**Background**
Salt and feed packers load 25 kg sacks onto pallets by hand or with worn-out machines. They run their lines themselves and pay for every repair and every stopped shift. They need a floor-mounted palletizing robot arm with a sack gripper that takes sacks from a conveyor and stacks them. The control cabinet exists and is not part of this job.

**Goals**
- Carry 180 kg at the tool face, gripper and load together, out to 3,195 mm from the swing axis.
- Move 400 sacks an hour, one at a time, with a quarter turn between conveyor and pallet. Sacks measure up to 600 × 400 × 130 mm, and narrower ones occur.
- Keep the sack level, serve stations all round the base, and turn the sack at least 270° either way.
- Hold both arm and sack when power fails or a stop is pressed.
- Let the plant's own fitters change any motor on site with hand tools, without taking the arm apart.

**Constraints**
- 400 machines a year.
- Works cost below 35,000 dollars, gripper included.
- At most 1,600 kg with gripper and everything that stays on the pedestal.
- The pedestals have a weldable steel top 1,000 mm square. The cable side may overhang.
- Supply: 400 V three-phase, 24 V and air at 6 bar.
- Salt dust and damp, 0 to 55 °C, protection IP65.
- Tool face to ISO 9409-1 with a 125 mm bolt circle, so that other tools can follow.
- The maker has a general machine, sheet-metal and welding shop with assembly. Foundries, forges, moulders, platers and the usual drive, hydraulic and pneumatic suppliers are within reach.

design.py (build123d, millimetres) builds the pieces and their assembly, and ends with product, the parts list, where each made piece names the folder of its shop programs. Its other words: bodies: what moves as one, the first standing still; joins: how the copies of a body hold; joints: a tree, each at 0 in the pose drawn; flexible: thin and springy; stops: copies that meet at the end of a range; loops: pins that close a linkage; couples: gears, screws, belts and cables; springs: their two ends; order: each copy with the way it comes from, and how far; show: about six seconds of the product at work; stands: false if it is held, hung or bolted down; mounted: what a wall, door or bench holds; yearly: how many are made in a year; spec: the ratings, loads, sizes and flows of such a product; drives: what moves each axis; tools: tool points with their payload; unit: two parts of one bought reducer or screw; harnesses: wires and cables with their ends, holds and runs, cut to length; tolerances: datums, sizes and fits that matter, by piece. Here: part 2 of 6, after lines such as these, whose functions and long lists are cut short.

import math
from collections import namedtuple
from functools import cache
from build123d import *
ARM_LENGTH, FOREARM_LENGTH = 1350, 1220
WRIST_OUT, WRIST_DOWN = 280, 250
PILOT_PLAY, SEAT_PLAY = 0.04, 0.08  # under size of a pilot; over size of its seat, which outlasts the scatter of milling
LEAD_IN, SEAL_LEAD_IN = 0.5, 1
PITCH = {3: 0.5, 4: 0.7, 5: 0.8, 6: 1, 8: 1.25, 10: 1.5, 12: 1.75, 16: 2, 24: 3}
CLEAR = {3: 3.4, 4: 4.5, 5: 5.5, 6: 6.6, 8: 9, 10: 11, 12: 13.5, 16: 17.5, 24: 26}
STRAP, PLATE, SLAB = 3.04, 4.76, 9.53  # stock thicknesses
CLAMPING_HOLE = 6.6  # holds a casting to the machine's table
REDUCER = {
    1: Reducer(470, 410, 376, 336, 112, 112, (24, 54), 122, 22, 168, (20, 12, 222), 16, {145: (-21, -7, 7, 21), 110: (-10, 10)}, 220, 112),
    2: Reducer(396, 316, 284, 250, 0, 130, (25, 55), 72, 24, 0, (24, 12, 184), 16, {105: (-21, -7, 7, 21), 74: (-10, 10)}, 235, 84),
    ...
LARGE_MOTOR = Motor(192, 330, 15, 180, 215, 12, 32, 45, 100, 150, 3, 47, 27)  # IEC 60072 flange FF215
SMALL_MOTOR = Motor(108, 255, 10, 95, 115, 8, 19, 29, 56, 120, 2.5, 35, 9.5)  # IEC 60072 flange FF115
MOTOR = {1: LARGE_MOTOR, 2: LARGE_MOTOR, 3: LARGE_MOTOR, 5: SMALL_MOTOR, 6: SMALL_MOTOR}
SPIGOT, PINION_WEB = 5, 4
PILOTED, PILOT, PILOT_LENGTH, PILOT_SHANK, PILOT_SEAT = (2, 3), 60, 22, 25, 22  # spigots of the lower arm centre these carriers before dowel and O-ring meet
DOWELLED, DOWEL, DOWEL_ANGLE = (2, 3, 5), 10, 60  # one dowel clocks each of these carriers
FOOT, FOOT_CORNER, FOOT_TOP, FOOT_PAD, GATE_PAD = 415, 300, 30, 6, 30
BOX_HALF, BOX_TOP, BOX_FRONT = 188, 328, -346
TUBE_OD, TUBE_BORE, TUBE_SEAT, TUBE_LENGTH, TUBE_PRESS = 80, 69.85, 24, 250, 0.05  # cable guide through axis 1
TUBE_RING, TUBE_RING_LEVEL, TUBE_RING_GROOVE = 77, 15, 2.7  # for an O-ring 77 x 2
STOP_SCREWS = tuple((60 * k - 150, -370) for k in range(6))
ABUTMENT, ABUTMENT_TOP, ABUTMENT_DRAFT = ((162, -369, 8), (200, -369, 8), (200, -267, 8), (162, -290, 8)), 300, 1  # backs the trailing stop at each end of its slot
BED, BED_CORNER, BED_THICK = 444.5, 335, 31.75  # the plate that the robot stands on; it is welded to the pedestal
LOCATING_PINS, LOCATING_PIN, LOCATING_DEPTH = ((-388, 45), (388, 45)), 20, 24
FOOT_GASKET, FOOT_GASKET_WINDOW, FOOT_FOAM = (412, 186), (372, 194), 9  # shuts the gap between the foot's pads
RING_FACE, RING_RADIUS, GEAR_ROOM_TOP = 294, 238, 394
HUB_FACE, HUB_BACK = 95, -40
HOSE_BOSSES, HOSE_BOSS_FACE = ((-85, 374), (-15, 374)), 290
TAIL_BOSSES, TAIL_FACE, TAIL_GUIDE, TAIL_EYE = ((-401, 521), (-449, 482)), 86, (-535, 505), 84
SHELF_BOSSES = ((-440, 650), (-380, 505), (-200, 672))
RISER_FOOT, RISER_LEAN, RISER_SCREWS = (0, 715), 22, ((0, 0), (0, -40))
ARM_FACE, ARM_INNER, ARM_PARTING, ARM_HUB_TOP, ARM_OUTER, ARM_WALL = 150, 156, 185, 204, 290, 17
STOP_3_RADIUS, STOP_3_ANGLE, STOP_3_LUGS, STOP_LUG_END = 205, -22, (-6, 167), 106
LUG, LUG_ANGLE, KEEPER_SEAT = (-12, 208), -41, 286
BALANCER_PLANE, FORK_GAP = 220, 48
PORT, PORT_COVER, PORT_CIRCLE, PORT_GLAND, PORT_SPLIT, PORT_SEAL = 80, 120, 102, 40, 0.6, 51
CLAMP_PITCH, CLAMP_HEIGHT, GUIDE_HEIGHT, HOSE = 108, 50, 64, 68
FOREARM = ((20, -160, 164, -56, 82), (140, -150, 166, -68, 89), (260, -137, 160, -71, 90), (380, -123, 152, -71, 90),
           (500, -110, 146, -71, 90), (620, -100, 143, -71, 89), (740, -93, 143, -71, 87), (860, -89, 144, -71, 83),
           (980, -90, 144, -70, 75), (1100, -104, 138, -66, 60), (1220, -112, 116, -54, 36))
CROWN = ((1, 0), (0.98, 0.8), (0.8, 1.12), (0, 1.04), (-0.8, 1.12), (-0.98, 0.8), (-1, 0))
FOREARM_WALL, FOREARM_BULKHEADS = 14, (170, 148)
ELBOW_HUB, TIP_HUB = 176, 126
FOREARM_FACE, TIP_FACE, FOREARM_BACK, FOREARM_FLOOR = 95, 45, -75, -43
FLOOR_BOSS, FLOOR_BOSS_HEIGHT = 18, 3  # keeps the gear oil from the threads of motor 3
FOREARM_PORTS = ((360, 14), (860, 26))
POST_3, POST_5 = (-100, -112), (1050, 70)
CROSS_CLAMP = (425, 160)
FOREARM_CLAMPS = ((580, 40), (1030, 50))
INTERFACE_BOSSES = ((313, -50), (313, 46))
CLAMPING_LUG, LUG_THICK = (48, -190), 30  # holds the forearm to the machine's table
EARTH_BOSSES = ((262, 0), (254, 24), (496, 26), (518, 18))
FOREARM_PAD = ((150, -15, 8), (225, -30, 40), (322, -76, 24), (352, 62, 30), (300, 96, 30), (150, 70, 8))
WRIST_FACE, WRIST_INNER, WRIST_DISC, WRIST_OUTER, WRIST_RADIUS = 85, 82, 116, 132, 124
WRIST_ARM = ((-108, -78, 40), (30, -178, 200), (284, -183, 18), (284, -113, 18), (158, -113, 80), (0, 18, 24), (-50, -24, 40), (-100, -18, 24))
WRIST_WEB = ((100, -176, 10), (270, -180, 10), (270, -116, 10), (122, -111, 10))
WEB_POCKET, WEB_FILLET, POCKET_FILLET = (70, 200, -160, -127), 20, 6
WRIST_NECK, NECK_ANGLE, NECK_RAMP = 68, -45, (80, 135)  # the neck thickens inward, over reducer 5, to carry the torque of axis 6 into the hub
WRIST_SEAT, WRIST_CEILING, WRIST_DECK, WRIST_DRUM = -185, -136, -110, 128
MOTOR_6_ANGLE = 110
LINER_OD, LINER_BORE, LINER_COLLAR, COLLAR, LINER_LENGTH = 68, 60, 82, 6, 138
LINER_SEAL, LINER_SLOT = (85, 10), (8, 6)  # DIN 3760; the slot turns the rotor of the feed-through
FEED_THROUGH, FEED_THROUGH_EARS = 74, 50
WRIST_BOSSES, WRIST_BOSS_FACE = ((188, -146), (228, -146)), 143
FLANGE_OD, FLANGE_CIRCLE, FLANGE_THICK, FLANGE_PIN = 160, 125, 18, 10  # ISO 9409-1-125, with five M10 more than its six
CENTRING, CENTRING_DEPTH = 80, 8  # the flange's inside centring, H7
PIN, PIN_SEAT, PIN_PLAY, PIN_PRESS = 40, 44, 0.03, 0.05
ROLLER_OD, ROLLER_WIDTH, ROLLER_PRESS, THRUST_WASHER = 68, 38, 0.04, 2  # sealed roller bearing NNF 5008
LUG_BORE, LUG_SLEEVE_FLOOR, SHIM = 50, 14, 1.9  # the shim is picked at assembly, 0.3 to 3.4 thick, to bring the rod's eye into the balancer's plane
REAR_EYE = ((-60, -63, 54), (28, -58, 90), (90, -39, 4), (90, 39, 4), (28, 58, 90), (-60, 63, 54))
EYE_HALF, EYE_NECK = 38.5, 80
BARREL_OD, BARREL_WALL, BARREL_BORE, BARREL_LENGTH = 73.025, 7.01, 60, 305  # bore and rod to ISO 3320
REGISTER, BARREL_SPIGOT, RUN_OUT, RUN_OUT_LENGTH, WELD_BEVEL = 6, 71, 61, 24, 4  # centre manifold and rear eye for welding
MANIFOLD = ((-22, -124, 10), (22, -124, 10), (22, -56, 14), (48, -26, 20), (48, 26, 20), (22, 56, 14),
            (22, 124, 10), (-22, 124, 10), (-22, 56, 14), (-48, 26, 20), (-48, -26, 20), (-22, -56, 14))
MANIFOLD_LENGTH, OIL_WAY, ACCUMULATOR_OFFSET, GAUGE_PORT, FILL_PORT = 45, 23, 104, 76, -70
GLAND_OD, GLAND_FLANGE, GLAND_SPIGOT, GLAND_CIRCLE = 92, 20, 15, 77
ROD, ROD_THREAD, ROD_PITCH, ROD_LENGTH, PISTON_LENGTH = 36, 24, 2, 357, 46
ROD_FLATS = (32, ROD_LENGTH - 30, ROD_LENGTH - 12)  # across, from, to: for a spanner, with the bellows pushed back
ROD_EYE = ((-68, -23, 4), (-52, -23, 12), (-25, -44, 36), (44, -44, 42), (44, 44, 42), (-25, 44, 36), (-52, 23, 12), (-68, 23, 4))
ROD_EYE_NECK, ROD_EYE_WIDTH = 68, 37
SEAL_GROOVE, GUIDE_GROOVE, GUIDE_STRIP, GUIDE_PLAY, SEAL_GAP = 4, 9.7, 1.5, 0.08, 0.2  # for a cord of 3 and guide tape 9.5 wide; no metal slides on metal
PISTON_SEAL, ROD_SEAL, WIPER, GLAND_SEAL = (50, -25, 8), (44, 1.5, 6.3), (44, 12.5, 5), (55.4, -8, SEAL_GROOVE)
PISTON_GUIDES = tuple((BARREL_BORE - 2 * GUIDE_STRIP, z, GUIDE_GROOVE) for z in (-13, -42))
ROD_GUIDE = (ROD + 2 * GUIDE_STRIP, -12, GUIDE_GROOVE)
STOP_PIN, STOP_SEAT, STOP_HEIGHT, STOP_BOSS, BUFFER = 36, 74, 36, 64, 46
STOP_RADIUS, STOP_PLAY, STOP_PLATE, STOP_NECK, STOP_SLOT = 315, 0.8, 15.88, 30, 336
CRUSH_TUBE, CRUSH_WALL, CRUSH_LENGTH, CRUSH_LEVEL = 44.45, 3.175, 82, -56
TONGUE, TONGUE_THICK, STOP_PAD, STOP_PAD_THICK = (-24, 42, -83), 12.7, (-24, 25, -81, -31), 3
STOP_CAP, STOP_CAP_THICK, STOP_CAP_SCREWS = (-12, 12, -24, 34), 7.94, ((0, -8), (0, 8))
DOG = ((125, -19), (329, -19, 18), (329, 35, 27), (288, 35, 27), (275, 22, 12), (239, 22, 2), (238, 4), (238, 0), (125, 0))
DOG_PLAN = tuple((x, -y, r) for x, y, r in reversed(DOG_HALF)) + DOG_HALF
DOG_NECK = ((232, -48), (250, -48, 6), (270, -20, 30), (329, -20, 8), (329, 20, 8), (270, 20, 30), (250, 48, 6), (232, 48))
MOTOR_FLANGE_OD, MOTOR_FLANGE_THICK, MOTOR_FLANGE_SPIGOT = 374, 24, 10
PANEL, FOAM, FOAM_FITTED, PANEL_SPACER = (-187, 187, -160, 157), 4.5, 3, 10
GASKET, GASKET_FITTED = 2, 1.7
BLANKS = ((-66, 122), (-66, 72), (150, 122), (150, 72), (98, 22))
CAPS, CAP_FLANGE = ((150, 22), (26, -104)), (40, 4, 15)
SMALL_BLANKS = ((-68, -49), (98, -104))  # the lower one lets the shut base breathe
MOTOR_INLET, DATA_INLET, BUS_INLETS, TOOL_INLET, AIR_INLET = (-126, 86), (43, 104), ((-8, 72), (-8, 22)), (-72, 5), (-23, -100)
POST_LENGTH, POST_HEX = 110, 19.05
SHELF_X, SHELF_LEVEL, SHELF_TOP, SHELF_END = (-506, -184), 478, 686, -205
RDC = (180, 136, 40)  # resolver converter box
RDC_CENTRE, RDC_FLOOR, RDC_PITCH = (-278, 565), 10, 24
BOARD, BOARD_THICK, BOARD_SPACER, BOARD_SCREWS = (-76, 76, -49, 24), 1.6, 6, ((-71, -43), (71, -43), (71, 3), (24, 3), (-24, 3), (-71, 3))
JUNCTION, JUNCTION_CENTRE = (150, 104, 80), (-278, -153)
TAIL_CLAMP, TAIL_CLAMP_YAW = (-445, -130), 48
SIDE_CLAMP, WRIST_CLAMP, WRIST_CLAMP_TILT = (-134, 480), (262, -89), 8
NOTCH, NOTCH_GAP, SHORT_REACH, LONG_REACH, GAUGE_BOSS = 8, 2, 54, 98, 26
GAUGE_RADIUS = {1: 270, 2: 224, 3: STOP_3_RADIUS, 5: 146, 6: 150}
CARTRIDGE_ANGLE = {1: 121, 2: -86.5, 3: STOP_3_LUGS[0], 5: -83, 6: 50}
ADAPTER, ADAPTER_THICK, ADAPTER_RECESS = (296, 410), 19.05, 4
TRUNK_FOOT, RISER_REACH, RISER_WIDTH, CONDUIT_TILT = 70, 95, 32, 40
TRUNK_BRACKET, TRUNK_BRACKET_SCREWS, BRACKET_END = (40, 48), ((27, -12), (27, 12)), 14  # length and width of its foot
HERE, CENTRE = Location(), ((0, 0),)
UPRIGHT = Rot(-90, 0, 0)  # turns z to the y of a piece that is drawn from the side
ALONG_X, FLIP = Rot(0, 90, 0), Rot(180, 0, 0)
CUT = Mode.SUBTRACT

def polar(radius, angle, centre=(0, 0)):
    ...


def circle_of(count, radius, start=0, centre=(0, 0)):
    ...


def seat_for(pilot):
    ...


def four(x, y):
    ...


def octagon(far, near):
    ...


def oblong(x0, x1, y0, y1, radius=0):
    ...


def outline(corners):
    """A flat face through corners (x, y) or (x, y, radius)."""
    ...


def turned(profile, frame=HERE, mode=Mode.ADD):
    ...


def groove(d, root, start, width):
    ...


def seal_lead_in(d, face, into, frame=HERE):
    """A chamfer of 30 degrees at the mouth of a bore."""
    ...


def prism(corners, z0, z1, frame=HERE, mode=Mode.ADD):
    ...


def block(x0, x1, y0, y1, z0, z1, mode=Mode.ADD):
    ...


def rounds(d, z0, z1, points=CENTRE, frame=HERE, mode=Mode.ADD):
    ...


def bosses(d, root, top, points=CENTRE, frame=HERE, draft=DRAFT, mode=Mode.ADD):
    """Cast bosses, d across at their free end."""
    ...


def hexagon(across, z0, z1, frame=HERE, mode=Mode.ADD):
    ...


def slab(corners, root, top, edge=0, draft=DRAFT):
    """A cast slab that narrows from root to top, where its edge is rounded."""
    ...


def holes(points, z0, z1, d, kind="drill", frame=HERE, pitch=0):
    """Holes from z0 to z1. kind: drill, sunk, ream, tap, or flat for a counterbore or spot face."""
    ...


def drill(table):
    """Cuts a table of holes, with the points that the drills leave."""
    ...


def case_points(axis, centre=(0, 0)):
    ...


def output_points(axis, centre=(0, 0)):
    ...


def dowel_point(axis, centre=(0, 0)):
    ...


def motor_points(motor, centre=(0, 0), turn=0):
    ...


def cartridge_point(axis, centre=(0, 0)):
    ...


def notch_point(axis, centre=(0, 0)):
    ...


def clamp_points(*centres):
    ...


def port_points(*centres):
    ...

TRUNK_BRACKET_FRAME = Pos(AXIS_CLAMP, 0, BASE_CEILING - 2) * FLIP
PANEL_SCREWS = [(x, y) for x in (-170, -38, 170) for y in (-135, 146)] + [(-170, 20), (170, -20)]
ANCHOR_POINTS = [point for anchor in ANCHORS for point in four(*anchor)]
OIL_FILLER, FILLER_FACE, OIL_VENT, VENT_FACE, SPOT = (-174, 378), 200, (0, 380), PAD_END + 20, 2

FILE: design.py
PILOT_SPIGOT = ((0, 2 - PILOT_SEAT), (PILOT_SHANK / 2 - 1, 2 - PILOT_SEAT), ((PILOT_SHANK + PIN_PRESS) / 2, 4 - PILOT_SEAT), ((PILOT_SHANK + PIN_PRESS) / 2, 0),
                ((PILOT - PILOT_PLAY) / 2, 0), ((PILOT - PILOT_PLAY) / 2, PILOT_LENGTH - 6), (PILOT / 2 - 3, PILOT_LENGTH), (0, PILOT_LENGTH))
PILOT_VENT = holes(CENTRE, PILOT_LENGTH, -PILOT_SEAT, 5)


def make_pilot_spigot():
    with BuildPart() as spigot:
        turned(PILOT_SPIGOT)
        drill(PILOT_VENT)
    return spigot.part


# ================================================================ forearm
TIP = (FOREARM_LENGTH, 0)
STOP_3, STOP_3_BOSS = polar(STOP_3_RADIUS, STOP_3_ANGLE), 70
NOTCH_3, GAUGE_5 = notch_point(3), cartridge_point(5, TIP)
CASE_5_SEAT, CASE_5_WASHER = -51, 4  # the washers spread the screws' force over the aluminium
OIL_HOLES = [(0, 116), (0, -116), (FOREARM_LENGTH, 72), (FOREARM_LENGTH, -72)]
CROSS_BOSSES = [(CROSS_CLAMP[0] + side * CLAMP_PITCH / 2, 0) for side in (-1, 1)]
FOREARM_HOLES = {
    "clamping": holes([CLAMPING_LUG, GAUGE_5], 0, LUG_THICK + 1, CLAMPING_HOLE),
    "case 3": holes(case_points(3), FOREARM_FACE, FOREARM_FACE - 28, 12, "tap"),
    "motor 3": holes(motor_points(LARGE_MOTOR), FOREARM_BACK, FOREARM_BACK + 23, 12, "tap"),
    "case 5": holes(case_points(5, TIP), TIP_FACE, CASE_5_SEAT - 1, CLEAR[8]),
    "case 5 seat": holes(case_points(5, TIP), FOREARM_BACK + 12, CASE_5_SEAT, 22, "flat"),
    "motor 5": holes(motor_points(SMALL_MOTOR, TIP), FOREARM_BACK, FOREARM_BACK + 17, 8, "tap"),
    "oil": holes(OIL_HOLES, FOREARM_BACK, FOREARM_FLOOR + 4, 16, "tap", pitch=1.5),
    "buffer": holes([STOP_3], FOREARM_FACE, FOREARM_FACE - STOP_SEAT, STOP_PIN, "flat"),
    "earth": holes(EARTH_BOSSES, FOREARM_FACE, FOREARM_FACE - 15, 8, "tap"),
    "gauge": holes([GAUGE_5], 0, 12, 8, "tap"),
    "notch": holes([NOTCH_3], FOREARM_FACE, FOREARM_FACE - 12, 8, "tap"),
    "port": holes(port_points(*FOREARM_PORTS), FOREARM_BACK, FOREARM_BACK + 16, 6, "tap"),
    "post": holes([POST_3, POST_5], FOREARM_BACK, FOREARM_BACK + 20, 12, "tap"),
    "clamp": holes(CROSS_BOSSES, CROSS_CLAMP[1], CROSS_CLAMP[1] - 14, 8, "tap", UPRIGHT) + holes(clamp_points(*FOREARM_CLAMPS), FOREARM_FACE, FOREARM_FACE - 14, 8, "tap"),
    "interface": holes(INTERFACE_BOSSES, FOREARM_FACE, FOREARM_FACE - 19, 8, "tap"),
}


def beam_section(x, y0, y1, z0, z1, wall=0):
    """The forearm's section: two full crowns that meet at the parting."""
    middle, half = (y0 + y1) / 2, (y1 - y0) / 2 - wall
    return Face(Wire([Edge.make_bezier(*[(x, middle + half * u, z * v) for u, v in CROWN]) for z in (z1 - wall, z0 + wall)]))


@cache
def forearm_skin(stock=0):
    near, back = FOREARM_FACE + stock, FOREARM_BACK - stock
    with BuildPart() as arm:
        loft([beam_section(*row) for row in FOREARM])
        bosses(2 * TIP_HUB + 8, FOREARM_FACE, TIP_FACE - 3, [TIP], draft=10, mode=CUT)
        turned(((0, back), (138, back), (139, -63), (ELBOW_HUB - 2, -62, 24), (ELBOW_HUB, 0), (ELBOW_HUB - 3, 91, 5), (166, 92), (165.6, near), (0, near)), Rot(0, 0, 180))
        turned(((0, back), (88, back), (89, -60), (TIP_HUB - 2, -59, 6), (TIP_HUB, 0), (TIP_HUB - 2, TIP_FACE + stock), (0, TIP_FACE + stock)), Pos(*TIP))
        bosses(STOP_3_BOSS, 0, near, [STOP_3])
        bosses(GAUGE_BOSS, 0, near, [NOTCH_3])
        add(slab(FOREARM_PAD, 30, FOREARM_FACE - 2, 2, draft=5))
        bosses(18, 30, near, EARTH_BOSSES)
        for x, y in (CLAMPING_LUG, GAUGE_5):
            add(slab(oblong(x - 15, x + 15, y - 15, y + 45, 14), 0, LUG_THICK))
        bosses(30, 30, near, clamp_points(*FOREARM_CLAMPS) + list(INTERFACE_BOSSES), draft=6)
        bosses(PORT_COVER + 4 - 0.35 * stock, -40, back, FOREARM_PORTS, draft=10)
        bosses(30, -30, back, [POST_3, POST_5], draft=6)
        bosses(30, 125, CROSS_CLAMP[1], CROSS_BOSSES, UPRIGHT, draft=10)
    return arm.part


@cache
def forearm_rooms(stock=0):
    """The hollow of the beam with its two ports, and the gear rooms of axes 3 and 5."""
    with BuildPart() as hollow:
        loft([beam_section(*row, FOREARM_WALL) for row in FOREARM])
        for centre, radius in zip(((0, 0), TIP), FOREARM_BULKHEADS):
            rounds(2 * radius, FOREARM_BACK, FOREARM_FACE, [centre], mode=CUT)
        rounds(STOP_3_BOSS + 6, FOREARM_FACE - STOP_SEAT - 8, FOREARM_FACE, [STOP_3], mode=CUT)
        rounds(PORT_COVER, FOREARM_BACK, FOREARM_BACK + 26, FOREARM_PORTS, mode=CUT)
        rounds(26, FOREARM_FACE - 30, FOREARM_FACE, clamp_points(FOREARM_CLAMPS[0]) + list(INTERFACE_BOSSES), mode=CUT)
        rounds(28, FOREARM_BACK, FOREARM_BACK + 36, [POST_5], mode=CUT)
        rounds(PORT, FOREARM_BACK - 6, -30, FOREARM_PORTS)
    rooms = [hollow.part]
    for axis, centre, face in ((3, (0, 0), FOREARM_FACE), (5, TIP, TIP_FACE)):
        gear, pilot = REDUCER[axis], seat_for(MOTOR[axis].pilot) / 2 - stock
        seat, rear = seat_for(gear.body) / 2, face + gear.flange[1] - gear.length - 3
        with BuildPart() as room:
            turned(((0, FOREARM_BACK - 6), (pilot, FOREARM_BACK - 6), (pilot, FOREARM_FLOOR), (seat + 2, FOREARM_FLOOR, min(10, rear - FOREARM_FLOOR)),
                    (seat + 2, face - 20), (seat - stock, face - 20), (seat - stock, face + 6), (0, face + 6)), Pos(*centre))
            if axis == 3:
                bosses(FLOOR_BOSS, FOREARM_FLOOR, FOREARM_FLOOR + FLOOR_BOSS_HEIGHT, motor_points(LARGE_MOTOR), draft=45, mode=CUT)
        rooms.append(room.part)
    return tuple(rooms)


def make_forearm():
    with BuildPart() as arm:
        add(forearm_skin())
        add(forearm_rooms(), mode=CUT)
        drill(sum(FOREARM_HOLES.values(), []))
    return arm.part


# ================================================================ wrist
AXIS_6 = Pos(WRIST_OUT, 0, 0) * UPRIGHT
MOTOR_6 = polar(REDUCER[6].offset, MOTOR_6_ANGLE)
SIGHT_HOLES = ((-68, -68), (47, -94))
WEB_CLAMPING = ((136, -12), (144, -42))
NOTCH_5_SEAT, GAUGE_6_SEAT = SHORT_REACH + NOTCH_GAP + NOTCH, ADAPTER_RECESS - WRIST_DOWN + NOTCH + NOTCH_GAP + LONG_REACH
FEED_THROUGH_SCREWS = circle_of(2, FEED_THROUGH_EARS, MOTOR_6_ANGLE - 90)
WRIST_HOLES = {
    "clamping": holes(WEB_CLAMPING, -111, -178, CLAMPING_HOLE, frame=UPRIGHT),
    "output": holes(output_points(5), WRIST_FACE, WRIST_FACE + 25, REDUCER[5].thread, "tap"),
    "dowel": holes([dowel_point(5)], WRIST_FACE, WRIST_FACE + 14, DOWEL, "ream"),
    "case": holes(case_points(6), WRIST_SEAT, WRIST_SEAT + 20, 8, "tap", AXIS_6),
    "motor": holes(motor_points(SMALL_MOTOR, MOTOR_6, MOTOR_6_ANGLE), WRIST_DECK, WRIST_DECK - 17, 8, "tap", AXIS_6),
    "oil": holes([polar(78, angle) for angle in (0, 230)], WRIST_DECK, WRIST_CEILING - 4, 16, "tap", AXIS_6, 1.5),
    "gauge seat": holes([cartridge_point(6)], GAUGE_6_SEAT + 3, GAUGE_6_SEAT, 20, "flat", AXIS_6),
    "gauge": holes([cartridge_point(6)], GAUGE_6_SEAT, GAUGE_6_SEAT - 12, 8, "tap", AXIS_6),
    "gauge way": holes([cartridge_point(6)], GAUGE_6_SEAT, WRIST_SEAT, 6.6, frame=AXIS_6),
    "notch": holes([notch_point(5)], NOTCH_5_SEAT, NOTCH_5_SEAT + 12, 8, "tap"),
    "feed-through": holes(FEED_THROUGH_SCREWS, WRIST_DECK, WRIST_DECK - 15, 6, "tap", AXIS_6),
    "hose": holes(WRIST_BOSSES, WRIST_BOSS_FACE, WRIST_BOSS_FACE - 18, 8, "tap"),
    "sight": holes(SIGHT_HOLES, WRIST_OUTER, WRIST_NECK, 24, "sunk"),
}


@cache
def wrist_neck():
    """The inner side of the wrist's arm, with the web that runs out into it."""
    start, full = NECK_RAMP
    with BuildPart() as neck:
        prism(((start, WRIST_FACE), (full, WRIST_NECK, 60), (2 * WRIST_OUT, WRIST_NECK), (2 * WRIST_OUT, WRIST_FACE)), -WRIST_OUT, WRIST_OUT, Rot(0, 0, NECK_ANGLE) * Rot(90, 0, 0))
        prism(WRIST_WEB, 0, WRIST_NECK)
        fillet(neck.faces().filter_by(Plane.XY).sort_by(Axis.Z)[1].inner_wires()[0].edges(), WEB_FILLET)
        prism(WRIST_ARM, 0, WRIST_FACE, mode=Mode.INTERSECT)
    return neck.part


@cache
def wrist_housing_skin(stock=0):
    inner = WRIST_INNER - stock
    with BuildPart() as wrist:
        turned(((0, inner), (86, inner), (87, WRIST_FACE), (WRIST_RADIUS, WRIST_FACE), (WRIST_RADIUS - 2, WRIST_DISC - 4, 16), (60, WRIST_DISC + 8, 200), (0, WRIST_DISC + 8)))
        add(slab(WRIST_ARM, WRIST_FACE, WRIST_OUTER, 14))
        add(wrist_neck())
        rounds(2 * WRIST_DRUM, WRIST_SEAT - stock, WRIST_DECK + stock, frame=AXIS_6)
        turned(((0, -172), (30, -172), (69, -138, 10), (69, WRIST_DECK + stock), (0, WRIST_DECK + stock)), AXIS_6 * Pos(*MOTOR_6))
        bosses(26, WRIST_OUTER - 2, WRIST_BOSS_FACE + stock, WRIST_BOSSES, draft=1)
        bosses(GAUGE_BOSS, WRIST_FACE + 2, NOTCH_5_SEAT - stock, [notch_point(5)])
        prism(oblong(WRIST_DRUM - 20, GAUGE_RADIUS[6] + 14, -14, 14, 13), WRIST_SEAT + 4, GAUGE_6_SEAT + 2.5, AXIS_6 * Rot(0, 0, CARTRIDGE_ANGLE[6]))
    return wrist.part


@cache
def wrist_housing_rooms(stock=0):
    seat = seat_for(REDUCER[6].body) / 2
    with BuildPart() as room:
        turned(((0, WRIST_SEAT - 6), (seat - stock, WRIST_SEAT - 6), (seat - stock, WRIST_SEAT + 21), (seat - 6, WRIST_SEAT + 21), (seat - 6, WRIST_CEILING, 4),
                (LINER_OD / 2 + 2, WRIST_CEILING), (LINER_OD / 2 + 2, WRIST_DECK + 6), (0, WRIST_DECK + 6)), AXIS_6)
    with BuildPart() as web:
        prism(oblong(*WEB_POCKET, 8), -2, WRIST_NECK)
        fillet(web.faces().sort_by(Axis.Z)[-1].edges(), POCKET_FILLET)
        rounds(2 * WRIST_DRUM - 4, WRIST_SEAT, WRIST_DECK, frame=AXIS_6, mode=CUT)
    return room.part, web.part


def make_wrist_housing():
    with BuildPart() as wrist:
        add(wrist_housing_skin())
        add(wrist_housing_rooms(), mode=CUT)
        rounds(seat_for(REDUCER[5].hub), WRIST_INNER, WRIST_FACE, mode=CUT)
        rounds(seat_for(SMALL_MOTOR.pilot), WRIST_DECK - SPIGOT - 1, WRIST_DECK, [MOTOR_6], AXIS_6, CUT)
        rounds(2 * REDUCER[6].pinion + 6, WRIST_DECK - 48, WRIST_DECK, [MOTOR_6], AXIS_6, CUT)
        rounds(LINER_SEAL[0], WRIST_CEILING - 1, WRIST_CEILING + LINER_SEAL[1], frame=AXIS_6, mode=CUT)
        seal_lead_in(LINER_SEAL[0], WRIST_CEILING, 1, AXIS_6)
        drill(sum(WRIST_HOLES.values(), []))
    return wrist.part


# ================================================================ small pieces of the arm
BED_HOLES = {
    "clamping": holes(four(325, 325), 0, -BED_THICK - 1, CLAMPING_HOLE),
    "anchor": holes(ANCHOR_POINTS, 0, -BED_THICK - 6, 24, "tap"),
    "pin": holes(LOCATING_PINS, 0, -LOCATING_DEPTH, LOCATING_PIN, "ream"),
}


def make_base_plate():
    with BuildPart() as plate:
        prism(octagon(BED, BED_CORNER), -BED_THICK, 0)
        drill(sum(BED_HOLES.values(), []))
    return plate.part


FOOT_GASKET_OUTLINES = [[(x, y, 20) for x, y in octagon(*sizes)] for sizes in (FOOT_GASKET, FOOT_GASKET_WINDOW)]


def make_foot_gasket():
    """Closed-cell EPDM, laid over the two pins; the foot's pads keep the squeeze at a third."""
    edge, window = FOOT_GASKET_OUTLINES
    with BuildPart() as gasket:
        prism(edge, 0, FOOT_FOAM)
        prism(window, 0, FOOT_FOAM, mode=CUT)
        rounds(LOCATING_PIN, 0, FOOT_FOAM, LOCATING_PINS, mode=CUT)
    return gasket.part

# Both tubes are the inner wall of an oil room. Their seal tracks are hardened and plunge ground, and have the lead-in of DIN 3760.
GUIDE_TUBE = ((TUBE_BORE / 2 + 1.5, 0), (TUBE_OD / 2 - 1, 0), (TUBE_OD / 2, 3), (TUBE_OD / 2, TUBE_LENGTH - 9), (TUBE_OD / 2 - 2.3, TUBE_LENGTH),
              (TUBE_BORE / 2 + 1.5, TUBE_LENGTH), (TUBE_BORE / 2, TUBE_LENGTH - 3), (TUBE_BORE / 2, 3))
WRIST_LINER = ((LINER_BORE / 2 + 1, 0), (LINER_COLLAR / 2 - LEAD_IN, 0), ((LINER_COLLAR + TUBE_PRESS) / 2, 1), ((LINER_COLLAR + TUBE_PRESS) / 2, COLLAR),
               (LINER_OD / 2 + 0.5, COLLAR), (LINER_OD / 2 + 0.5, 78), (LINER_OD / 2, 80), (LINER_OD / 2, LINER_LENGTH - 15), (LINER_OD / 2 - 2.1, LINER_LENGTH - 7),
               (LINER_OD / 2 - 2.1, LINER_LENGTH), (LINER_BORE / 2, LINER_LENGTH), (LINER_BORE / 2, 1))


def make_guide_tube():
    with BuildPart() as tube:
        turned(GUIDE_TUBE)
        groove(TUBE_OD, TUBE_RING, TUBE_RING_LEVEL, TUBE_RING_GROOVE)
    return tube.part


def make_wrist_liner():
    wide, deep = LINER_SLOT
    with BuildPart() as tube:
        turned(WRIST_LINER)
        block(-LINER_OD, LINER_OD, -wide / 2, wide / 2, LINER_LENGTH - deep, LINER_LENGTH, CUT)
    return tube.part


FLANGE_SPIGOT, FLANGE_TOP = 90, FLANGE_THICK + 4
TOOL_FLANGE = ((CENTRING / 2 + 1, 0), (FLANGE_OD / 2 - 1, 0), ((FLANGE_OD - PILOT_PLAY) / 2, 1), ((FLANGE_OD - PILOT_PLAY) / 2, FLANGE_THICK),
               ((FLANGE_SPIGOT - PILOT_PLAY) / 2, FLANGE_THICK), ((FLANGE_SPIGOT - PILOT_PLAY) / 2, FLANGE_TOP - LEAD_IN), (FLANGE_SPIGOT / 2 - LEAD_IN, FLANGE_TOP),
               (LINER_COLLAR / 2, FLANGE_TOP), (LINER_COLLAR / 2, FLANGE_TOP - COLLAR), (LINER_BORE / 2, FLANGE_TOP - COLLAR), (LINER_BORE / 2, CENTRING_DEPTH),
               (CENTRING / 2, CENTRING_DEPTH), (CENTRING / 2, 1))
TOOL_PIN, *TOOL_THREADS = circle_of(12, FLANGE_CIRCLE / 2)  # the pin takes the place of one thread
TOOL_FLANGE_HOLES = {
    "tool": holes(TOOL_THREADS, 0, FLANGE_THICK + 4, 10, "tap"),
    "output": holes(output_points(6), 0, FLANGE_THICK + 1, CLEAR[8]),
    "output seat": holes(output_points(6), 0, 9, 14, "flat"),
    "pin": holes([TOOL_PIN], 0, 11, FLANGE_PIN, "ream"),
}


def make_tool_flange():
    with BuildPart() as flange:
        turned(TOOL_FLANGE)
        drill(sum(TOOL_FLANGE_HOLES.values(), []))
    return flange.part


MOTOR_SEAT, FLANGE_SEAL, FLANGE_SEAL_ROOT = seat_for(LARGE_MOTOR.pilot) / 2, -4.5, 311  # for an O-ring 311 x 3
MOTOR_FLANGE = ((MOTOR_SEAT, -MOTOR_FLANGE_SPIGOT), (REDUCER[2].body / 2 - 1, -MOTOR_FLANGE_SPIGOT), ((REDUCER[2].body - PILOT_PLAY) / 2, 1 - MOTOR_FLANGE_SPIGOT),
                ((REDUCER[2].body - PILOT_PLAY) / 2, 0), (MOTOR_FLANGE_OD / 2, 0), (MOTOR_FLANGE_OD / 2, MOTOR_FLANGE_THICK - 2), (MOTOR_FLANGE_OD / 2 - 2, MOTOR_FLANGE_THICK),
                (MOTOR_SEAT + LEAD_IN, MOTOR_FLANGE_THICK), (MOTOR_SEAT, MOTOR_FLANGE_THICK - LEAD_IN))
MOTOR_FLANGE_HOLES = {
    "screw": holes(circle_of(8, 174, 22.5), MOTOR_FLANGE_THICK, -1, CLEAR[10]),
    "motor": holes(motor_points(LARGE_MOTOR), MOTOR_FLANGE_THICK, MOTOR_FLANGE_THICK - 23, 12, "tap"),
    "oil": holes([(0, 132), (0, -132)], MOTOR_FLANGE_THICK, -MOTOR_FLANGE_SPIGOT - 4, 16, "tap", pitch=1.5),
}


def make_motor_flange():
    with BuildPart() as flange:
        turned(MOTOR_FLANGE)
        groove(REDUCER[2].body, FLANGE_SEAL_ROOT, FLANGE_SEAL - SEAL_GROOVE / 2, SEAL_GROOVE)
        drill(sum(MOTOR_FLANGE_HOLES.values(), []))
    return flange.part


STOP_PLATE_HOLES = {
    "screw": holes(STOP_SCREWS, STOP_PLATE, -1, 13),
    "seat": holes(STOP_SCREWS, STOP_PLATE, STOP_PLATE - 9, 20, "flat"),
    "notch": holes([notch_point(1)], STOP_PLATE, -3, 8, "tap"),
}


def make_stop_plate():
    """Roofs the connector box; the trailing stop of axis 1 slides in its slot."""
    with BuildPart() as plate:
        with BuildSketch():
            add(outline(oblong(-184, 184, -396, -258, 8)))
            with Locations((0, -STOP_RADIUS)):
                RectangleRounded(STOP_SLOT, STOP_NECK + STOP_PLAY, 2, mode=CUT)
        extrude(amount=STOP_PLATE)
        drill(sum(STOP_PLATE_HOLES.values(), []))
    return plate.part


TONGUE_CENTRE, STOP_END = (CRUSH_LENGTH + TONGUE_THICK) / 2, CRUSH_LENGTH / 2 + TONGUE_THICK
STOP_TRAVEL = ABUTMENT[0][0] + (BOX_TOP + STOP_PAD[2] - FOOT_TOP) * math.tan(math.radians(ABUTMENT_DRAFT)) - STOP_END - STOP_PAD_THICK
TRAILING_STOP_HOLES = holes([(y, -TONGUE_THICK / 2) for _, y in STOP_CAP_SCREWS], STOP_PLATE, STOP_PLATE - 14, 6, "tap", UPRIGHT)
STOP_CAP_HOLES = holes(STOP_CAP_SCREWS, STOP_CAP_THICK, -1, CLEAR[6], "sunk")
STOP_PAD_OUTLINE = oblong(*STOP_PAD, 5)


def make_trailing_stop():
    """One of the two tongues that are welded to the crush tube; its neck hangs in the plate's greased slot."""
    back, front, tip = TONGUE
    neck = STOP_NECK / 2
    with BuildPart() as stop:
        prism(((back, tip, 6), (front, tip, 6), (front, -STOP_PLAY, 3), (neck, -STOP_PLAY), (neck, STOP_PLATE), (-neck, STOP_PLATE), (-neck, -STOP_PLAY),
               (back, -STOP_PLAY, 3)), 0, TONGUE_THICK)
        rounds(13, 0, TONGUE_THICK, [(0, CRUSH_LEVEL)], mode=CUT)  # vents the tube for welding and plating
        drill(TRAILING_STOP_HOLES)
    return stop.part


def make_crush_tube():
    with BuildPart() as tube:
        turned(oblong(CRUSH_TUBE / 2 - CRUSH_WALL, CRUSH_TUBE / 2, 0, CRUSH_LENGTH))
    return tube.part


def make_stop_pad():
    with BuildPart() as pad:
        prism(STOP_PAD_OUTLINE, 0, STOP_PAD_THICK)
    return pad.part


def make_stop_cap():
    with BuildPart() as cap:
        prism(oblong(*STOP_CAP, 6), 0, STOP_CAP_THICK)
        drill(STOP_CAP_HOLES)
    return cap.part


DOG_SCREWS = [case_points(1)[k] for k in range(-3, 3)]
STOP_DOG_HOLES = {
    "clamping": holes(((250, 28), (250, -28), (305, 0)), DOG[0][1], DOG[2][1] + 1, CLAMPING_HOLE),
    "screw": holes(DOG_SCREWS, DOG[0][1], 1, 12.5),
    "seat": holes(DOG_SCREWS, DOG[0][1], DOG[0][1] + 12, 19, "flat"),
}


def stop_dog_skin(stock=0):
    with BuildPart() as dog:
        for plan, top in ((DOG_PLAN, DOG[1][1]), (DOG_PLAN, 3.5), (DOG_NECK, DOG[2][1])):
            add(slab(plan, 0, top, draft=1))
        prism(DOG[:-2] + tuple((x, stock) for x, _ in DOG[-2:]), -RING_RADIUS, RING_RADIUS, Rot(90, 0, 0), Mode.INTERSECT)
    return dog.part


def make_stop_dog():
    """Six of the case screws of axis 1 hold it under the reducer's flange, which is z = 0."""
    with BuildPart() as dog:
        add(stop_dog_skin())
        drill(sum(STOP_DOG_HOLES.values(), []))
    return dog.part


BUFFER_PIN = ((0, -STOP_SEAT), (STOP_PIN / 2 - 1, -STOP_SEAT), ((STOP_PIN + PIN_PRESS) / 2, 3 - STOP_SEAT), ((STOP_PIN + PIN_PRESS) / 2, STOP_HEIGHT - 2),
              (STOP_PIN / 2 - 1, STOP_HEIGHT), (0, STOP_HEIGHT))


def make_buffer_pin():
    with BuildPart() as pin:
        turned(BUFFER_PIN)
    return pin.part


def stud(d, length, pitch):
    """Profile of a threaded end from its tip up to z = 0, with a chamfer and a relief groove."""
    root = d / 2 - round(0.75 * pitch, 1)
    return (0, -length), (root, -length), (d / 2, d / 2 - root - length), (d / 2, -4), (root, -4), (root, 0)


POST_STUD = stud(12, 18, PITCH[12])
POST_HOLES = holes(CENTRE, POST_LENGTH, POST_LENGTH - 15, 8, "tap")


def make_cable_post():
    with BuildPart() as post:
        hexagon(POST_HEX, 0, POST_LENGTH)
        turned(POST_STUD + ((0, 0),))
        drill(POST_HOLES)
    return post.part


def make_port_cover():
    """One of two halves, which close on a split gland once the finished harness lies in the arm."""
    with BuildPart() as cover:
        with BuildSketch():
            Circle(PORT_COVER / 2)
            Circle(PORT_GLAND / 2, mode=CUT)
            with Locations(*port_points((0, 0))):
                Circle(CLEAR[6] / 2, mode=CUT)
        extrude(amount=PLATE)
        block(-PORT_COVER, PORT_COVER, -PORT_COVER, PORT_SPLIT / 2, 0, PLATE, CUT)
    return cover.part


def make_port_gasket():
    """In one piece, so that it bridges the joint of the cover; its hole grips the inner lip of the gland."""
    with BuildPart() as gasket:
        rounds(PORT_COVER, 0, GASKET)
        rounds(PORT_SEAL, 0, GASKET, mode=CUT)
        rounds(CLEAR[6], 0, GASKET, port_points((0, 0)), mode=CUT)
    return gasket.part


# socket: length, width, screws; hood: length, width, height, cable. The motors' inlet is a heavy-duty housing of size 16B.
INLETS = {"motor": ((117, 45, four(16, 51.5)), (94, 45, 76, 25)), "data": ((84, 32, circle_of(2, 37, 90)), (62, 38, 56, 12)), "bus": ((58, 30, four(9, 24)), (36, 34, 24, 0))}
INLET_PLACES = {"motor": [Pos(*MOTOR_INLET)], "data": [Pos(*DATA_INLET)], "bus": [Pos(*p) * Rot(0, 0, 90) for p in BUS_INLETS]}
INLET_WINDOWS = {"motor": oblong(-17.5, 17.5, -41, 41, 3), "data": oblong(-11, 11, -28, 20, 3), "bus": oblong(-11, 11, -14, 14, 3)}
CAP_SCREWS = four(CAP_FLANGE[2], CAP_FLANGE[2])
PANEL_HOLES = {
    "blank": holes(BLANKS + CAPS[1:], PLATE, -3, 25, "tap", pitch=1.5),
    "small": holes(SMALL_BLANKS, PLATE, -3, 16, "tap", pitch=1.5),
    "inlet": holes([AIR_INLET], PLATE, -3, 20, "tap", pitch=1.5),
    "socket": [hole for kind, places in INLET_PLACES.items() for place in places for hole in holes(INLETS[kind][0][2], PLATE, -2, 4, "tap", place)]
    + [hole for point in (CAPS[0], TOOL_INLET) for hole in holes(CAP_SCREWS, PLATE, -2, 4, "tap", Pos(*point))],
}


def make_connector_panel():
    with BuildPart() as panel:
        prism(oblong(*PANEL, 4), 0, PLATE)
        rounds(CLEAR[6], 0, PLATE, PANEL_SCREWS, mode=CUT)
        rounds(26, 0, PLATE, CAPS[:1], mode=CUT)
        rounds(21, 0, PLATE, [TOOL_INLET], mode=CUT)
        for kind, places in INLET_PLACES.items():
            for place in places:
                prism(INLET_WINDOWS[kind], 0, PLATE, place, CUT)
        drill(sum(PANEL_HOLES.values(), []))
    return panel.part


GASKET_OUTLINE = oblong(-181, 181, -152, 156, 6)
GASKET_WINDOW = ((-159, -124, 14), (159, -124, 14), (159, 40, 10), (164, 56, 10), (164, 135, 14), (-159, 135, 14))


def make_panel_gasket():
    """Closed-cell EPDM; spacers in its holes keep the squeeze at a third."""
    with BuildPart() as gasket:
        prism(GASKET_OUTLINE, 0, FOAM)
        prism(GASKET_WINDOW, 0, FOAM, mode=CUT)
        rounds(PANEL_SPACER, 0, FOAM, PANEL_SCREWS, mode=CUT)
    return gasket.part


def make_side_bracket():
    """Carries the hose clamp beside the turntable."""
    x, y = SIDE_CLAMP
    with BuildPart() as bracket:
        prism(((x - 18, 356, 12), (4, 356, 8), (4, 400, 8), (x + 18, 420, 20), (x + 18, y + 68, 8), (x - 18, y + 68, 8)), 0, PLATE)
        rounds(CLEAR[8], 0, PLATE, list(HOSE_BOSSES) + clamp_points(SIDE_CLAMP), mode=CUT)
    return bracket.part


TAIL_BRACKET = ((-311, 434, 36), (-311, 508, 36), (-378, 508, 10), (-385, 538, 14), (-470, 538, 60), (-520, 586, 10), (-589, 546, 50), (-589, 451, 52),
                (-410, 451, 40), (-375, 434, 40))


def make_tail_bracket():
    """Its eye leads the hose round the turntable's tail."""
    with BuildPart() as bracket:
        prism(TAIL_BRACKET, 0, PLATE)
        rounds(TAIL_EYE, 0, PLATE, [TAIL_GUIDE], mode=CUT)
        rounds(46, 0, PLATE, [(-348, 471)], mode=CUT)
        rounds(CLEAR[8], 0, PLATE, TAIL_BOSSES, mode=CUT)
    return bracket.part


def make_wrist_bracket():
    """Carries the hose's last clamp; its horn guards the loop of the tool line."""
    x, y = WRIST_CLAMP
    with BuildPart() as bracket:
        prism(((172, -162, 8), (x + 26, -162, 12), (x + 10, -20, 40), (x + 28, 60, 4), (x + 14, 60, 4), (x - 50, -50, 30), (172, -90, 20)), 0, PLATE)
        rounds(CLEAR[8], 0, PLATE, WRIST_BOSSES, mode=CUT)
        rounds(CLEAR[8], 0, PLATE, clamp_points((0, 0)), WRIST_CLAMP_FRAME, CUT)
    return bracket.part


WRIST_CLAMP_FRAME = Pos(*WRIST_CLAMP) * Rot(0, 0, WRIST_CLAMP_TILT)


def angle_section(long, high, thick):
    """Section of a bent angle whose outer corner is the origin; the inner radius is one thickness."""
    return (0, 0, 2 * thick), (long, 0), (long, thick), (thick, thick, thick), (thick, high), (0, high)


INTERFACE, INTERFACE_X, INTERFACE_PORTS, BULKHEAD = (44, 80, -68, 176), 336, ((120, 46), (150, 46)), 18
INTERFACE_RELIEF = ((68, 26), (-50, 46), (-104, 80), (68, 80))  # lets the lower arm pass


def make_interface_bracket():
    """The angle on the forearm just past the elbow, where the tool lines of the forearm plug into those of the base."""
    foot, high, y0, y1 = INTERFACE
    with BuildPart() as bracket:
        prism(angle_section(foot, high, STRAP), y0, y1, Rot(90, 0, 0))
        prism(INTERFACE_RELIEF, 0, STRAP, Plane.YZ.location, CUT)
        rounds(CLEAR[8], 0, STRAP, [(INTERFACE_X - x, -y) for x, y in INTERFACE_BOSSES], mode=CUT)
        rounds(16.4, 0, STRAP, [(-z, -y) for y, z in INTERFACE_PORTS], ALONG_X, CUT)
    return bracket.part


TRUNK_DROP = TRUNK_BRACKET_FRAME.position.Z - TRUNK_FOOT


def make_trunk_bracket():
    """Hangs from the base's ceiling, and holds the trunk's lower clamp on axis 1."""
    foot, wide = TRUNK_BRACKET
    with BuildPart() as bracket:
        prism(angle_section(foot, TRUNK_DROP + BRACKET_END, PLATE), -wide / 2, wide / 2, Rot(90, 0, 0))
        fillet(bracket.edges().filter_by(Axis.X).group_by(Axis.Z)[-1], 8)
        rounds(CLEAR[8], 0, PLATE, TRUNK_BRACKET_SCREWS, mode=CUT)
        rounds(CLEAR[8], 0, PLATE, [(-TRUNK_DROP, 0)], ALONG_X, CUT)
    return bracket.part


def make_trunk_riser():
    """Stands on the cheek's web, and holds the trunk's upper clamp at the foot of the conduit's arch."""
    with BuildPart() as riser:
        prism(oblong(-RISER_WIDTH / 2, RISER_WIDTH / 2, RISER_SCREWS[-1][1] - BRACKET_END, RISER_REACH + BRACKET_END, 8), 0, PLATE)
        rounds(CLEAR[8], 0, PLATE, [*RISER_SCREWS, (0, RISER_REACH)], mode=CUT)
    return riser.part


TAIL_CLAMP_FRAME = Pos(TAIL_CLAMP[0], SHELF_LEVEL, TAIL_CLAMP[1]) * UPRIGHT * Rot(0, 0, TAIL_CLAMP_YAW)
JUNCTION_FRAME = Pos(JUNCTION_CENTRE[0], SHELF_LEVEL, JUNCTION_CENTRE[1]) * UPRIGHT
JUNCTION_SCREWS = four(JUNCTION[0] / 2 + 8, 22)
RDC_FEET = four(84.5, 30)
SHELF_RELIEF = ((-455, 30), (-455, 70), (SHELF_X[0], 130), (SHELF_X[0], 30))  # lets the hose pass


def make_box_shelf():
    """Carries the converter box, the junction box and the hose's first clamp."""
    with BuildPart() as shelf:
        prism(angle_section(HUB_BACK - SHELF_END, SHELF_TOP - SHELF_LEVEL + PLATE, PLATE), *SHELF_X, Pos(0, SHELF_LEVEL - PLATE, HUB_BACK) * ALONG_X)
        prism(SHELF_RELIEF, SHELF_LEVEL - PLATE, SHELF_TOP, UPRIGHT, CUT)
        rounds(CLEAR[8], HUB_BACK, HUB_BACK - PLATE, SHELF_BOSSES, mode=CUT)
        rounds(CLEAR[5], HUB_BACK, HUB_BACK - PLATE, RDC_FEET, Pos(*RDC_CENTRE), CUT)
        rounds(CLEAR[8], 0, -PLATE, clamp_points((0, 0)), TAIL_CLAMP_FRAME, CUT)
        rounds(CLEAR[6], 0, -PLATE, JUNCTION_SCREWS, JUNCTION_FRAME, CUT)
    return shelf.part


RDC_OUTLINE = oblong(-RDC[0] / 2, RDC[0] / 2, -RDC[1] / 2, RDC[1] / 2, 8)
RDC_POCKET = oblong(-79, 79, -57, 57, 10)
RDC_LID_SCREWS = four(83, 61) + four(RDC_PITCH, 62.5) + circle_of(2, 84.5)
RDC_GLANDS = [((k - 2.5) * RDC_PITCH, RDC_FLOOR + BOARD_SPACER + 6) for k in range(6)]
RDC_HOLES = {
    "lid": holes(RDC_LID_SCREWS, RDC[2], RDC[2] - 10, 4, "tap"),
    "board": holes(BOARD_SCREWS, RDC_FLOOR, RDC_FLOOR - 6, 3, "tap"),
    "foot": holes(RDC_FEET, 0, 9, 5, "tap"),
    "gland": holes([(x, -z) for x, z in RDC_GLANDS], RDC[1] / 2, RDC[1] / 2 - 14, 12, "tap", UPRIGHT, 1.5),
}


def make_converter_box():
    with BuildPart() as box:
        prism(RDC_OUTLINE, 0, RDC[2])
        prism(RDC_POCKET, RDC_FLOOR, RDC[2], mode=CUT)
        drill(sum(RDC_HOLES.values(), []))
    return box.part


def make_lid_gasket():
    with BuildPart() as gasket:
        prism(RDC_OUTLINE, 0, GASKET)
        prism(RDC_POCKET, 0, GASKET, mode=CUT)
        rounds(CLEAR[4], 0, GASKET, RDC_LID_SCREWS, mode=CUT)
    return gasket.part


def make_converter_lid():
    with BuildPart() as lid:
        prism(RDC_OUTLINE, 0, STRAP)
        rounds(CLEAR[4], 0, STRAP, RDC_LID_SCREWS, mode=CUT)
    return lid.part


SOCKET_PEGS = [(x + dx, BOARD[3] - 4.58) for k, (x, _) in enumerate(RDC_GLANDS) for dx in ((-2.35, 2.35) if k else (0,))]  # Molex Micro-Fit 43045


def make_converter_board():
    with BuildPart() as board:
        prism(oblong(*BOARD), 0, BOARD_THICK)
        rounds(3.2, 0, BOARD_THICK, BOARD_SCREWS, mode=CUT)
        rounds(3, 0, BOARD_THICK, SOCKET_PEGS, mode=CUT)
    return board.part


# ================================================================ counterbalancer
# Filled to 130 bar with the arm upright; 170 bar with the arm forward, where it lifts 6200 N m off the shoulder
# A fast stroke at 55 C gives 212 bar. The bursting disc opens at 270 bar, under the 300 bar of barrel and accumulators
REAR_BEARINGS = [(side * ROLLER_WIDTH / 2, 0) for side in (1, -1)]
REAR_EYE_HOLES = {  # grease enters by the groove of each outer ring
    "nipple": holes(REAR_BEARINGS, REAR_EYE[0][0] + 0.5, REAR_EYE[0][0] + 9, 6, "tap", ALONG_X),
    "grease": holes(REAR_BEARINGS, REAR_EYE[0][0] + 0.5, 2 - ROLLER_OD / 2, 4, frame=ALONG_X),
}
EYE_SPIGOT = RUN_OUT - 0.1


@cache
def rear_eye_skin(stock=0):
    with BuildPart() as eye:
        for side in (-1, 1):
            add(slab(REAR_EYE, 0, side * (EYE_HALF + stock)))
    return eye.part


def make_rear_eye():
    with BuildPart() as eye:
        add(rear_eye_skin())
        block(EYE_NECK, EYE_NECK + 20, -60, 60, -50, 50, CUT)
        rounds(EYE_SPIGOT, EYE_NECK, EYE_NECK + REGISTER, frame=ALONG_X)
        rounds(ROLLER_OD - ROLLER_PRESS, -EYE_HALF, EYE_HALF, mode=CUT)
        drill(sum(REAR_EYE_HOLES.values(), []))
    return eye.part


BARREL = ((RUN_OUT / 2, 0), (BARREL_OD / 2 - WELD_BEVEL, 0), (BARREL_OD / 2, WELD_BEVEL), (BARREL_OD / 2, BARREL_LENGTH - 3), (BARREL_SPIGOT / 2, BARREL_LENGTH - 2),
          (BARREL_SPIGOT / 2, BARREL_LENGTH + REGISTER), (BARREL_BORE / 2, BARREL_LENGTH + REGISTER), (BARREL_BORE / 2, RUN_OUT_LENGTH), (RUN_OUT / 2, RUN_OUT_LENGTH - 2))
# The breather only lets out: the room behind the piston draws no salt air, and its vacuum adds 280 N at most to the pull
BARREL_HOLES = holes([(0, 16)], BARREL_OD / 2, RUN_OUT / 2 - 3, 10, "tap", Rot(90, 0, 0), 1)


def make_barrel():
    with BuildPart() as barrel:
        turned(BARREL)
        drill(BARREL_HOLES)
    return barrel.part


ACCUMULATOR_PORTS = [(0, side * ACCUMULATOR_OFFSET) for side in (1, -1)]
MANIFOLD_SIDE, MANIFOLD_END = MANIFOLD[6][:2]
SIDE_PORTS = [(-OIL_WAY, GAUGE_PORT), (-OIL_WAY, FILL_PORT)]
MANIFOLD_HOLES = {
    "gland": holes(circle_of(6, GLAND_CIRCLE / 2), MANIFOLD_LENGTH, MANIFOLD_LENGTH - 17, 8, "tap"),
    "accumulator": holes(ACCUMULATOR_PORTS, 0, 16, 18, "tap", pitch=1.5),
    "way": [hole for side in (1, -1) for hole in holes([(0, -OIL_WAY)], side * MANIFOLD_END, side * 26, 9, frame=UPRIGHT)],
    "plug": [hole for side in (1, -1) for hole in holes([(0, -OIL_WAY)], side * (MANIFOLD_END - SPOT), side * (MANIFOLD_END - SPOT - 10), 10, "tap", UPRIGHT, 1)],
    "side": holes(SIDE_PORTS, SPOT - MANIFOLD_SIDE, SPOT + 15 - MANIFOLD_SIDE, 12, "tap", ALONG_X, 1.5),
    "burst": holes(SIDE_PORTS[1:], MANIFOLD_SIDE - SPOT, MANIFOLD_SIDE - SPOT - 15, 12, "tap", ALONG_X, 1.5),  # blows toward the turntable's cheek
    # spot faces to DIN 3852, on which the sealing rings lie
    "seat": [hole for side in (1, -1) for hole in holes([(0, -OIL_WAY)], side * MANIFOLD_END, side * (MANIFOLD_END - SPOT), 17, "flat", UPRIGHT)]
    + holes(SIDE_PORTS, -MANIFOLD_SIDE, SPOT - MANIFOLD_SIDE, 24, "flat", ALONG_X) + holes(SIDE_PORTS[1:], MANIFOLD_SIDE, MANIFOLD_SIDE - SPOT, 24, "flat", ALONG_X),
}
OIL_GALLERY = ((0, OIL_WAY - 14), (BARREL_BORE / 2 - 3.2, OIL_WAY - 14), (BARREL_BORE / 2 + 2, OIL_WAY - 5), (BARREL_BORE / 2 + 2, OIL_WAY + 5),
               (BARREL_BORE / 2 - 3.2, OIL_WAY + 14), (0, OIL_WAY + 14))  # keeps the piston's seal off the cross holes as it goes in


def manifold_skin(stock=0):
    with BuildPart() as manifold:
        for top in (-stock, MANIFOLD_LENGTH + stock):
            add(slab(MANIFOLD, OIL_WAY, top, draft=1))
    return manifold.part


def make_manifold():
    """Leads the oil from the rod side of the piston to both accumulators, the gauge, the filling valve and the bursting disc."""
    with BuildPart() as manifold:
        add(manifold_skin())
        rounds(BARREL_BORE, 0, MANIFOLD_LENGTH, mode=CUT)
        rounds(seat_for(BARREL_SPIGOT), 0, REGISTER, mode=CUT)
        turned(OIL_GALLERY, mode=CUT)
        seal_lead_in(BARREL_BORE, MANIFOLD_LENGTH, -1)
        drill(sum(MANIFOLD_HOLES.values(), []))
    return manifold.part


GLAND_PILOT, GLAND_BORE, WIPER_LIP, PLUNGER = BARREL_BORE / 2 - 0.03, ROD / 2 + SEAL_GAP, ROD / 2 + 2.5, BARREL_BORE / 2 - SEAL_GAP
GLAND = ((GLAND_BORE, -GLAND_SPIGOT), (GLAND_PILOT - 1, -GLAND_SPIGOT), (GLAND_PILOT, 2 - GLAND_SPIGOT), (GLAND_PILOT, 0), (GLAND_OD / 2, 0),
         (GLAND_OD / 2, GLAND_FLANGE - 1), (GLAND_OD / 2 - 1, GLAND_FLANGE), (WIPER_LIP, GLAND_FLANGE), (WIPER_LIP, WIPER[1]), (GLAND_BORE, WIPER[1]))
GLAND_HOLES = holes(circle_of(6, GLAND_CIRCLE / 2), GLAND_FLANGE, -1, CLEAR[8])


def make_rod_gland():
    with BuildPart() as gland:
        turned(GLAND)
        groove(BARREL_BORE, *GLAND_SEAL)
        for sizes in (ROD_GUIDE, ROD_SEAL, WIPER):
            groove(ROD, *sizes)
        drill(GLAND_HOLES)
    return gland.part


PISTON = ((0, -PISTON_LENGTH), (PLUNGER - 1, -PISTON_LENGTH), (PLUNGER, 2 - PISTON_LENGTH), (PLUNGER, -1), (PLUNGER - LEAD_IN, 0), (0, 0))
PISTON_HOLES = holes(CENTRE, 0, -29, ROD_THREAD, "tap", pitch=ROD_PITCH)  # blind, so that no oil passes along the thread
SPANNER_HOLES = holes(circle_of(2, 20), -PISTON_LENGTH, 8 - PISTON_LENGTH, 6.2)  # for a pin spanner; both ends of the rod take 250 N m


def make_piston():
    with BuildPart() as piston:
        turned(PISTON)
        for sizes in (PISTON_SEAL, *PISTON_GUIDES):
            groove(BARREL_BORE, *sizes)
        drill(PISTON_HOLES + SPANNER_HOLES)
    return piston.part


ROD_END = stud(ROD_THREAD, 26, ROD_PITCH) + ((ROD / 2 - 1.5, 0), (ROD / 2, 4.5))


def make_piston_rod():
    across, start, end = ROD_FLATS
    with BuildPart() as rod:
        turned(ROD_END + tuple((r, ROD_LENGTH - z) for r, z in reversed(ROD_END)))
        for x in (across / 2, -across / 2 - ROD):
            block(x, x + ROD, -ROD, ROD, start, end, CUT)
    return rod.part


ROD_EYE_HOLES = {
    "rod": holes(CENTRE, -ROD_EYE_NECK, 29 - ROD_EYE_NECK, ROD_THREAD, "tap", ALONG_X, ROD_PITCH),
    "nipple": holes([(-3, 0)], ROD_EYE[4][1], ROLLER_OD / 2 + 1, 6, "tap", UPRIGHT),
}


def make_rod_eye():
    with BuildPart() as eye:
        prism(ROD_EYE, -ROD_EYE_WIDTH / 2, ROD_EYE_WIDTH / 2)
        rounds(ROLLER_OD - ROLLER_PRESS, -ROD_EYE_WIDTH, ROD_EYE_WIDTH, mode=CUT)
        drill(sum(ROD_EYE_HOLES.values(), []))
    return eye.part


# Both pins have z = 0 at the end that takes the keeper.
JOURNAL_40 = (PIN - PIN_PLAY) / 2
PIVOT_STACK = 2 * (ROLLER_WIDTH + THRUST_WASHER)  # the cover clamps the inner rings, so that the eye runs free of it and of the boss
PIVOT_SPAN = PIVOT_STACK - 1
LUG_HEAD, LUG_SLEEVE_LENGTH = KEEPER_SEAT - SHIM - BALANCER_PLANE - ROLLER_WIDTH / 2, BALANCER_PLANE - ROLLER_WIDTH / 2 - ARM_INNER - 2
LUG_PIN_LENGTH, JOURNAL_50 = LUG_HEAD + ROLLER_WIDTH + LUG_SLEEVE_LENGTH - LUG_SLEEVE_FLOOR - 2, (LUG_BORE - PIN_PLAY) / 2

PIVOT_PIN = ((0, -PIVOT_SPAN - PIN_SEAT), (PIN / 2 - 1, -PIVOT_SPAN - PIN_SEAT), ((PIN + PIN_PRESS) / 2, 4 - PIVOT_SPAN - PIN_SEAT), ((PIN + PIN_PRESS) / 2, -PIVOT_SPAN),
             (JOURNAL_40, -PIVOT_SPAN), (JOURNAL_40, -2), (PIN / 2 - 1, 0), (0, 0))
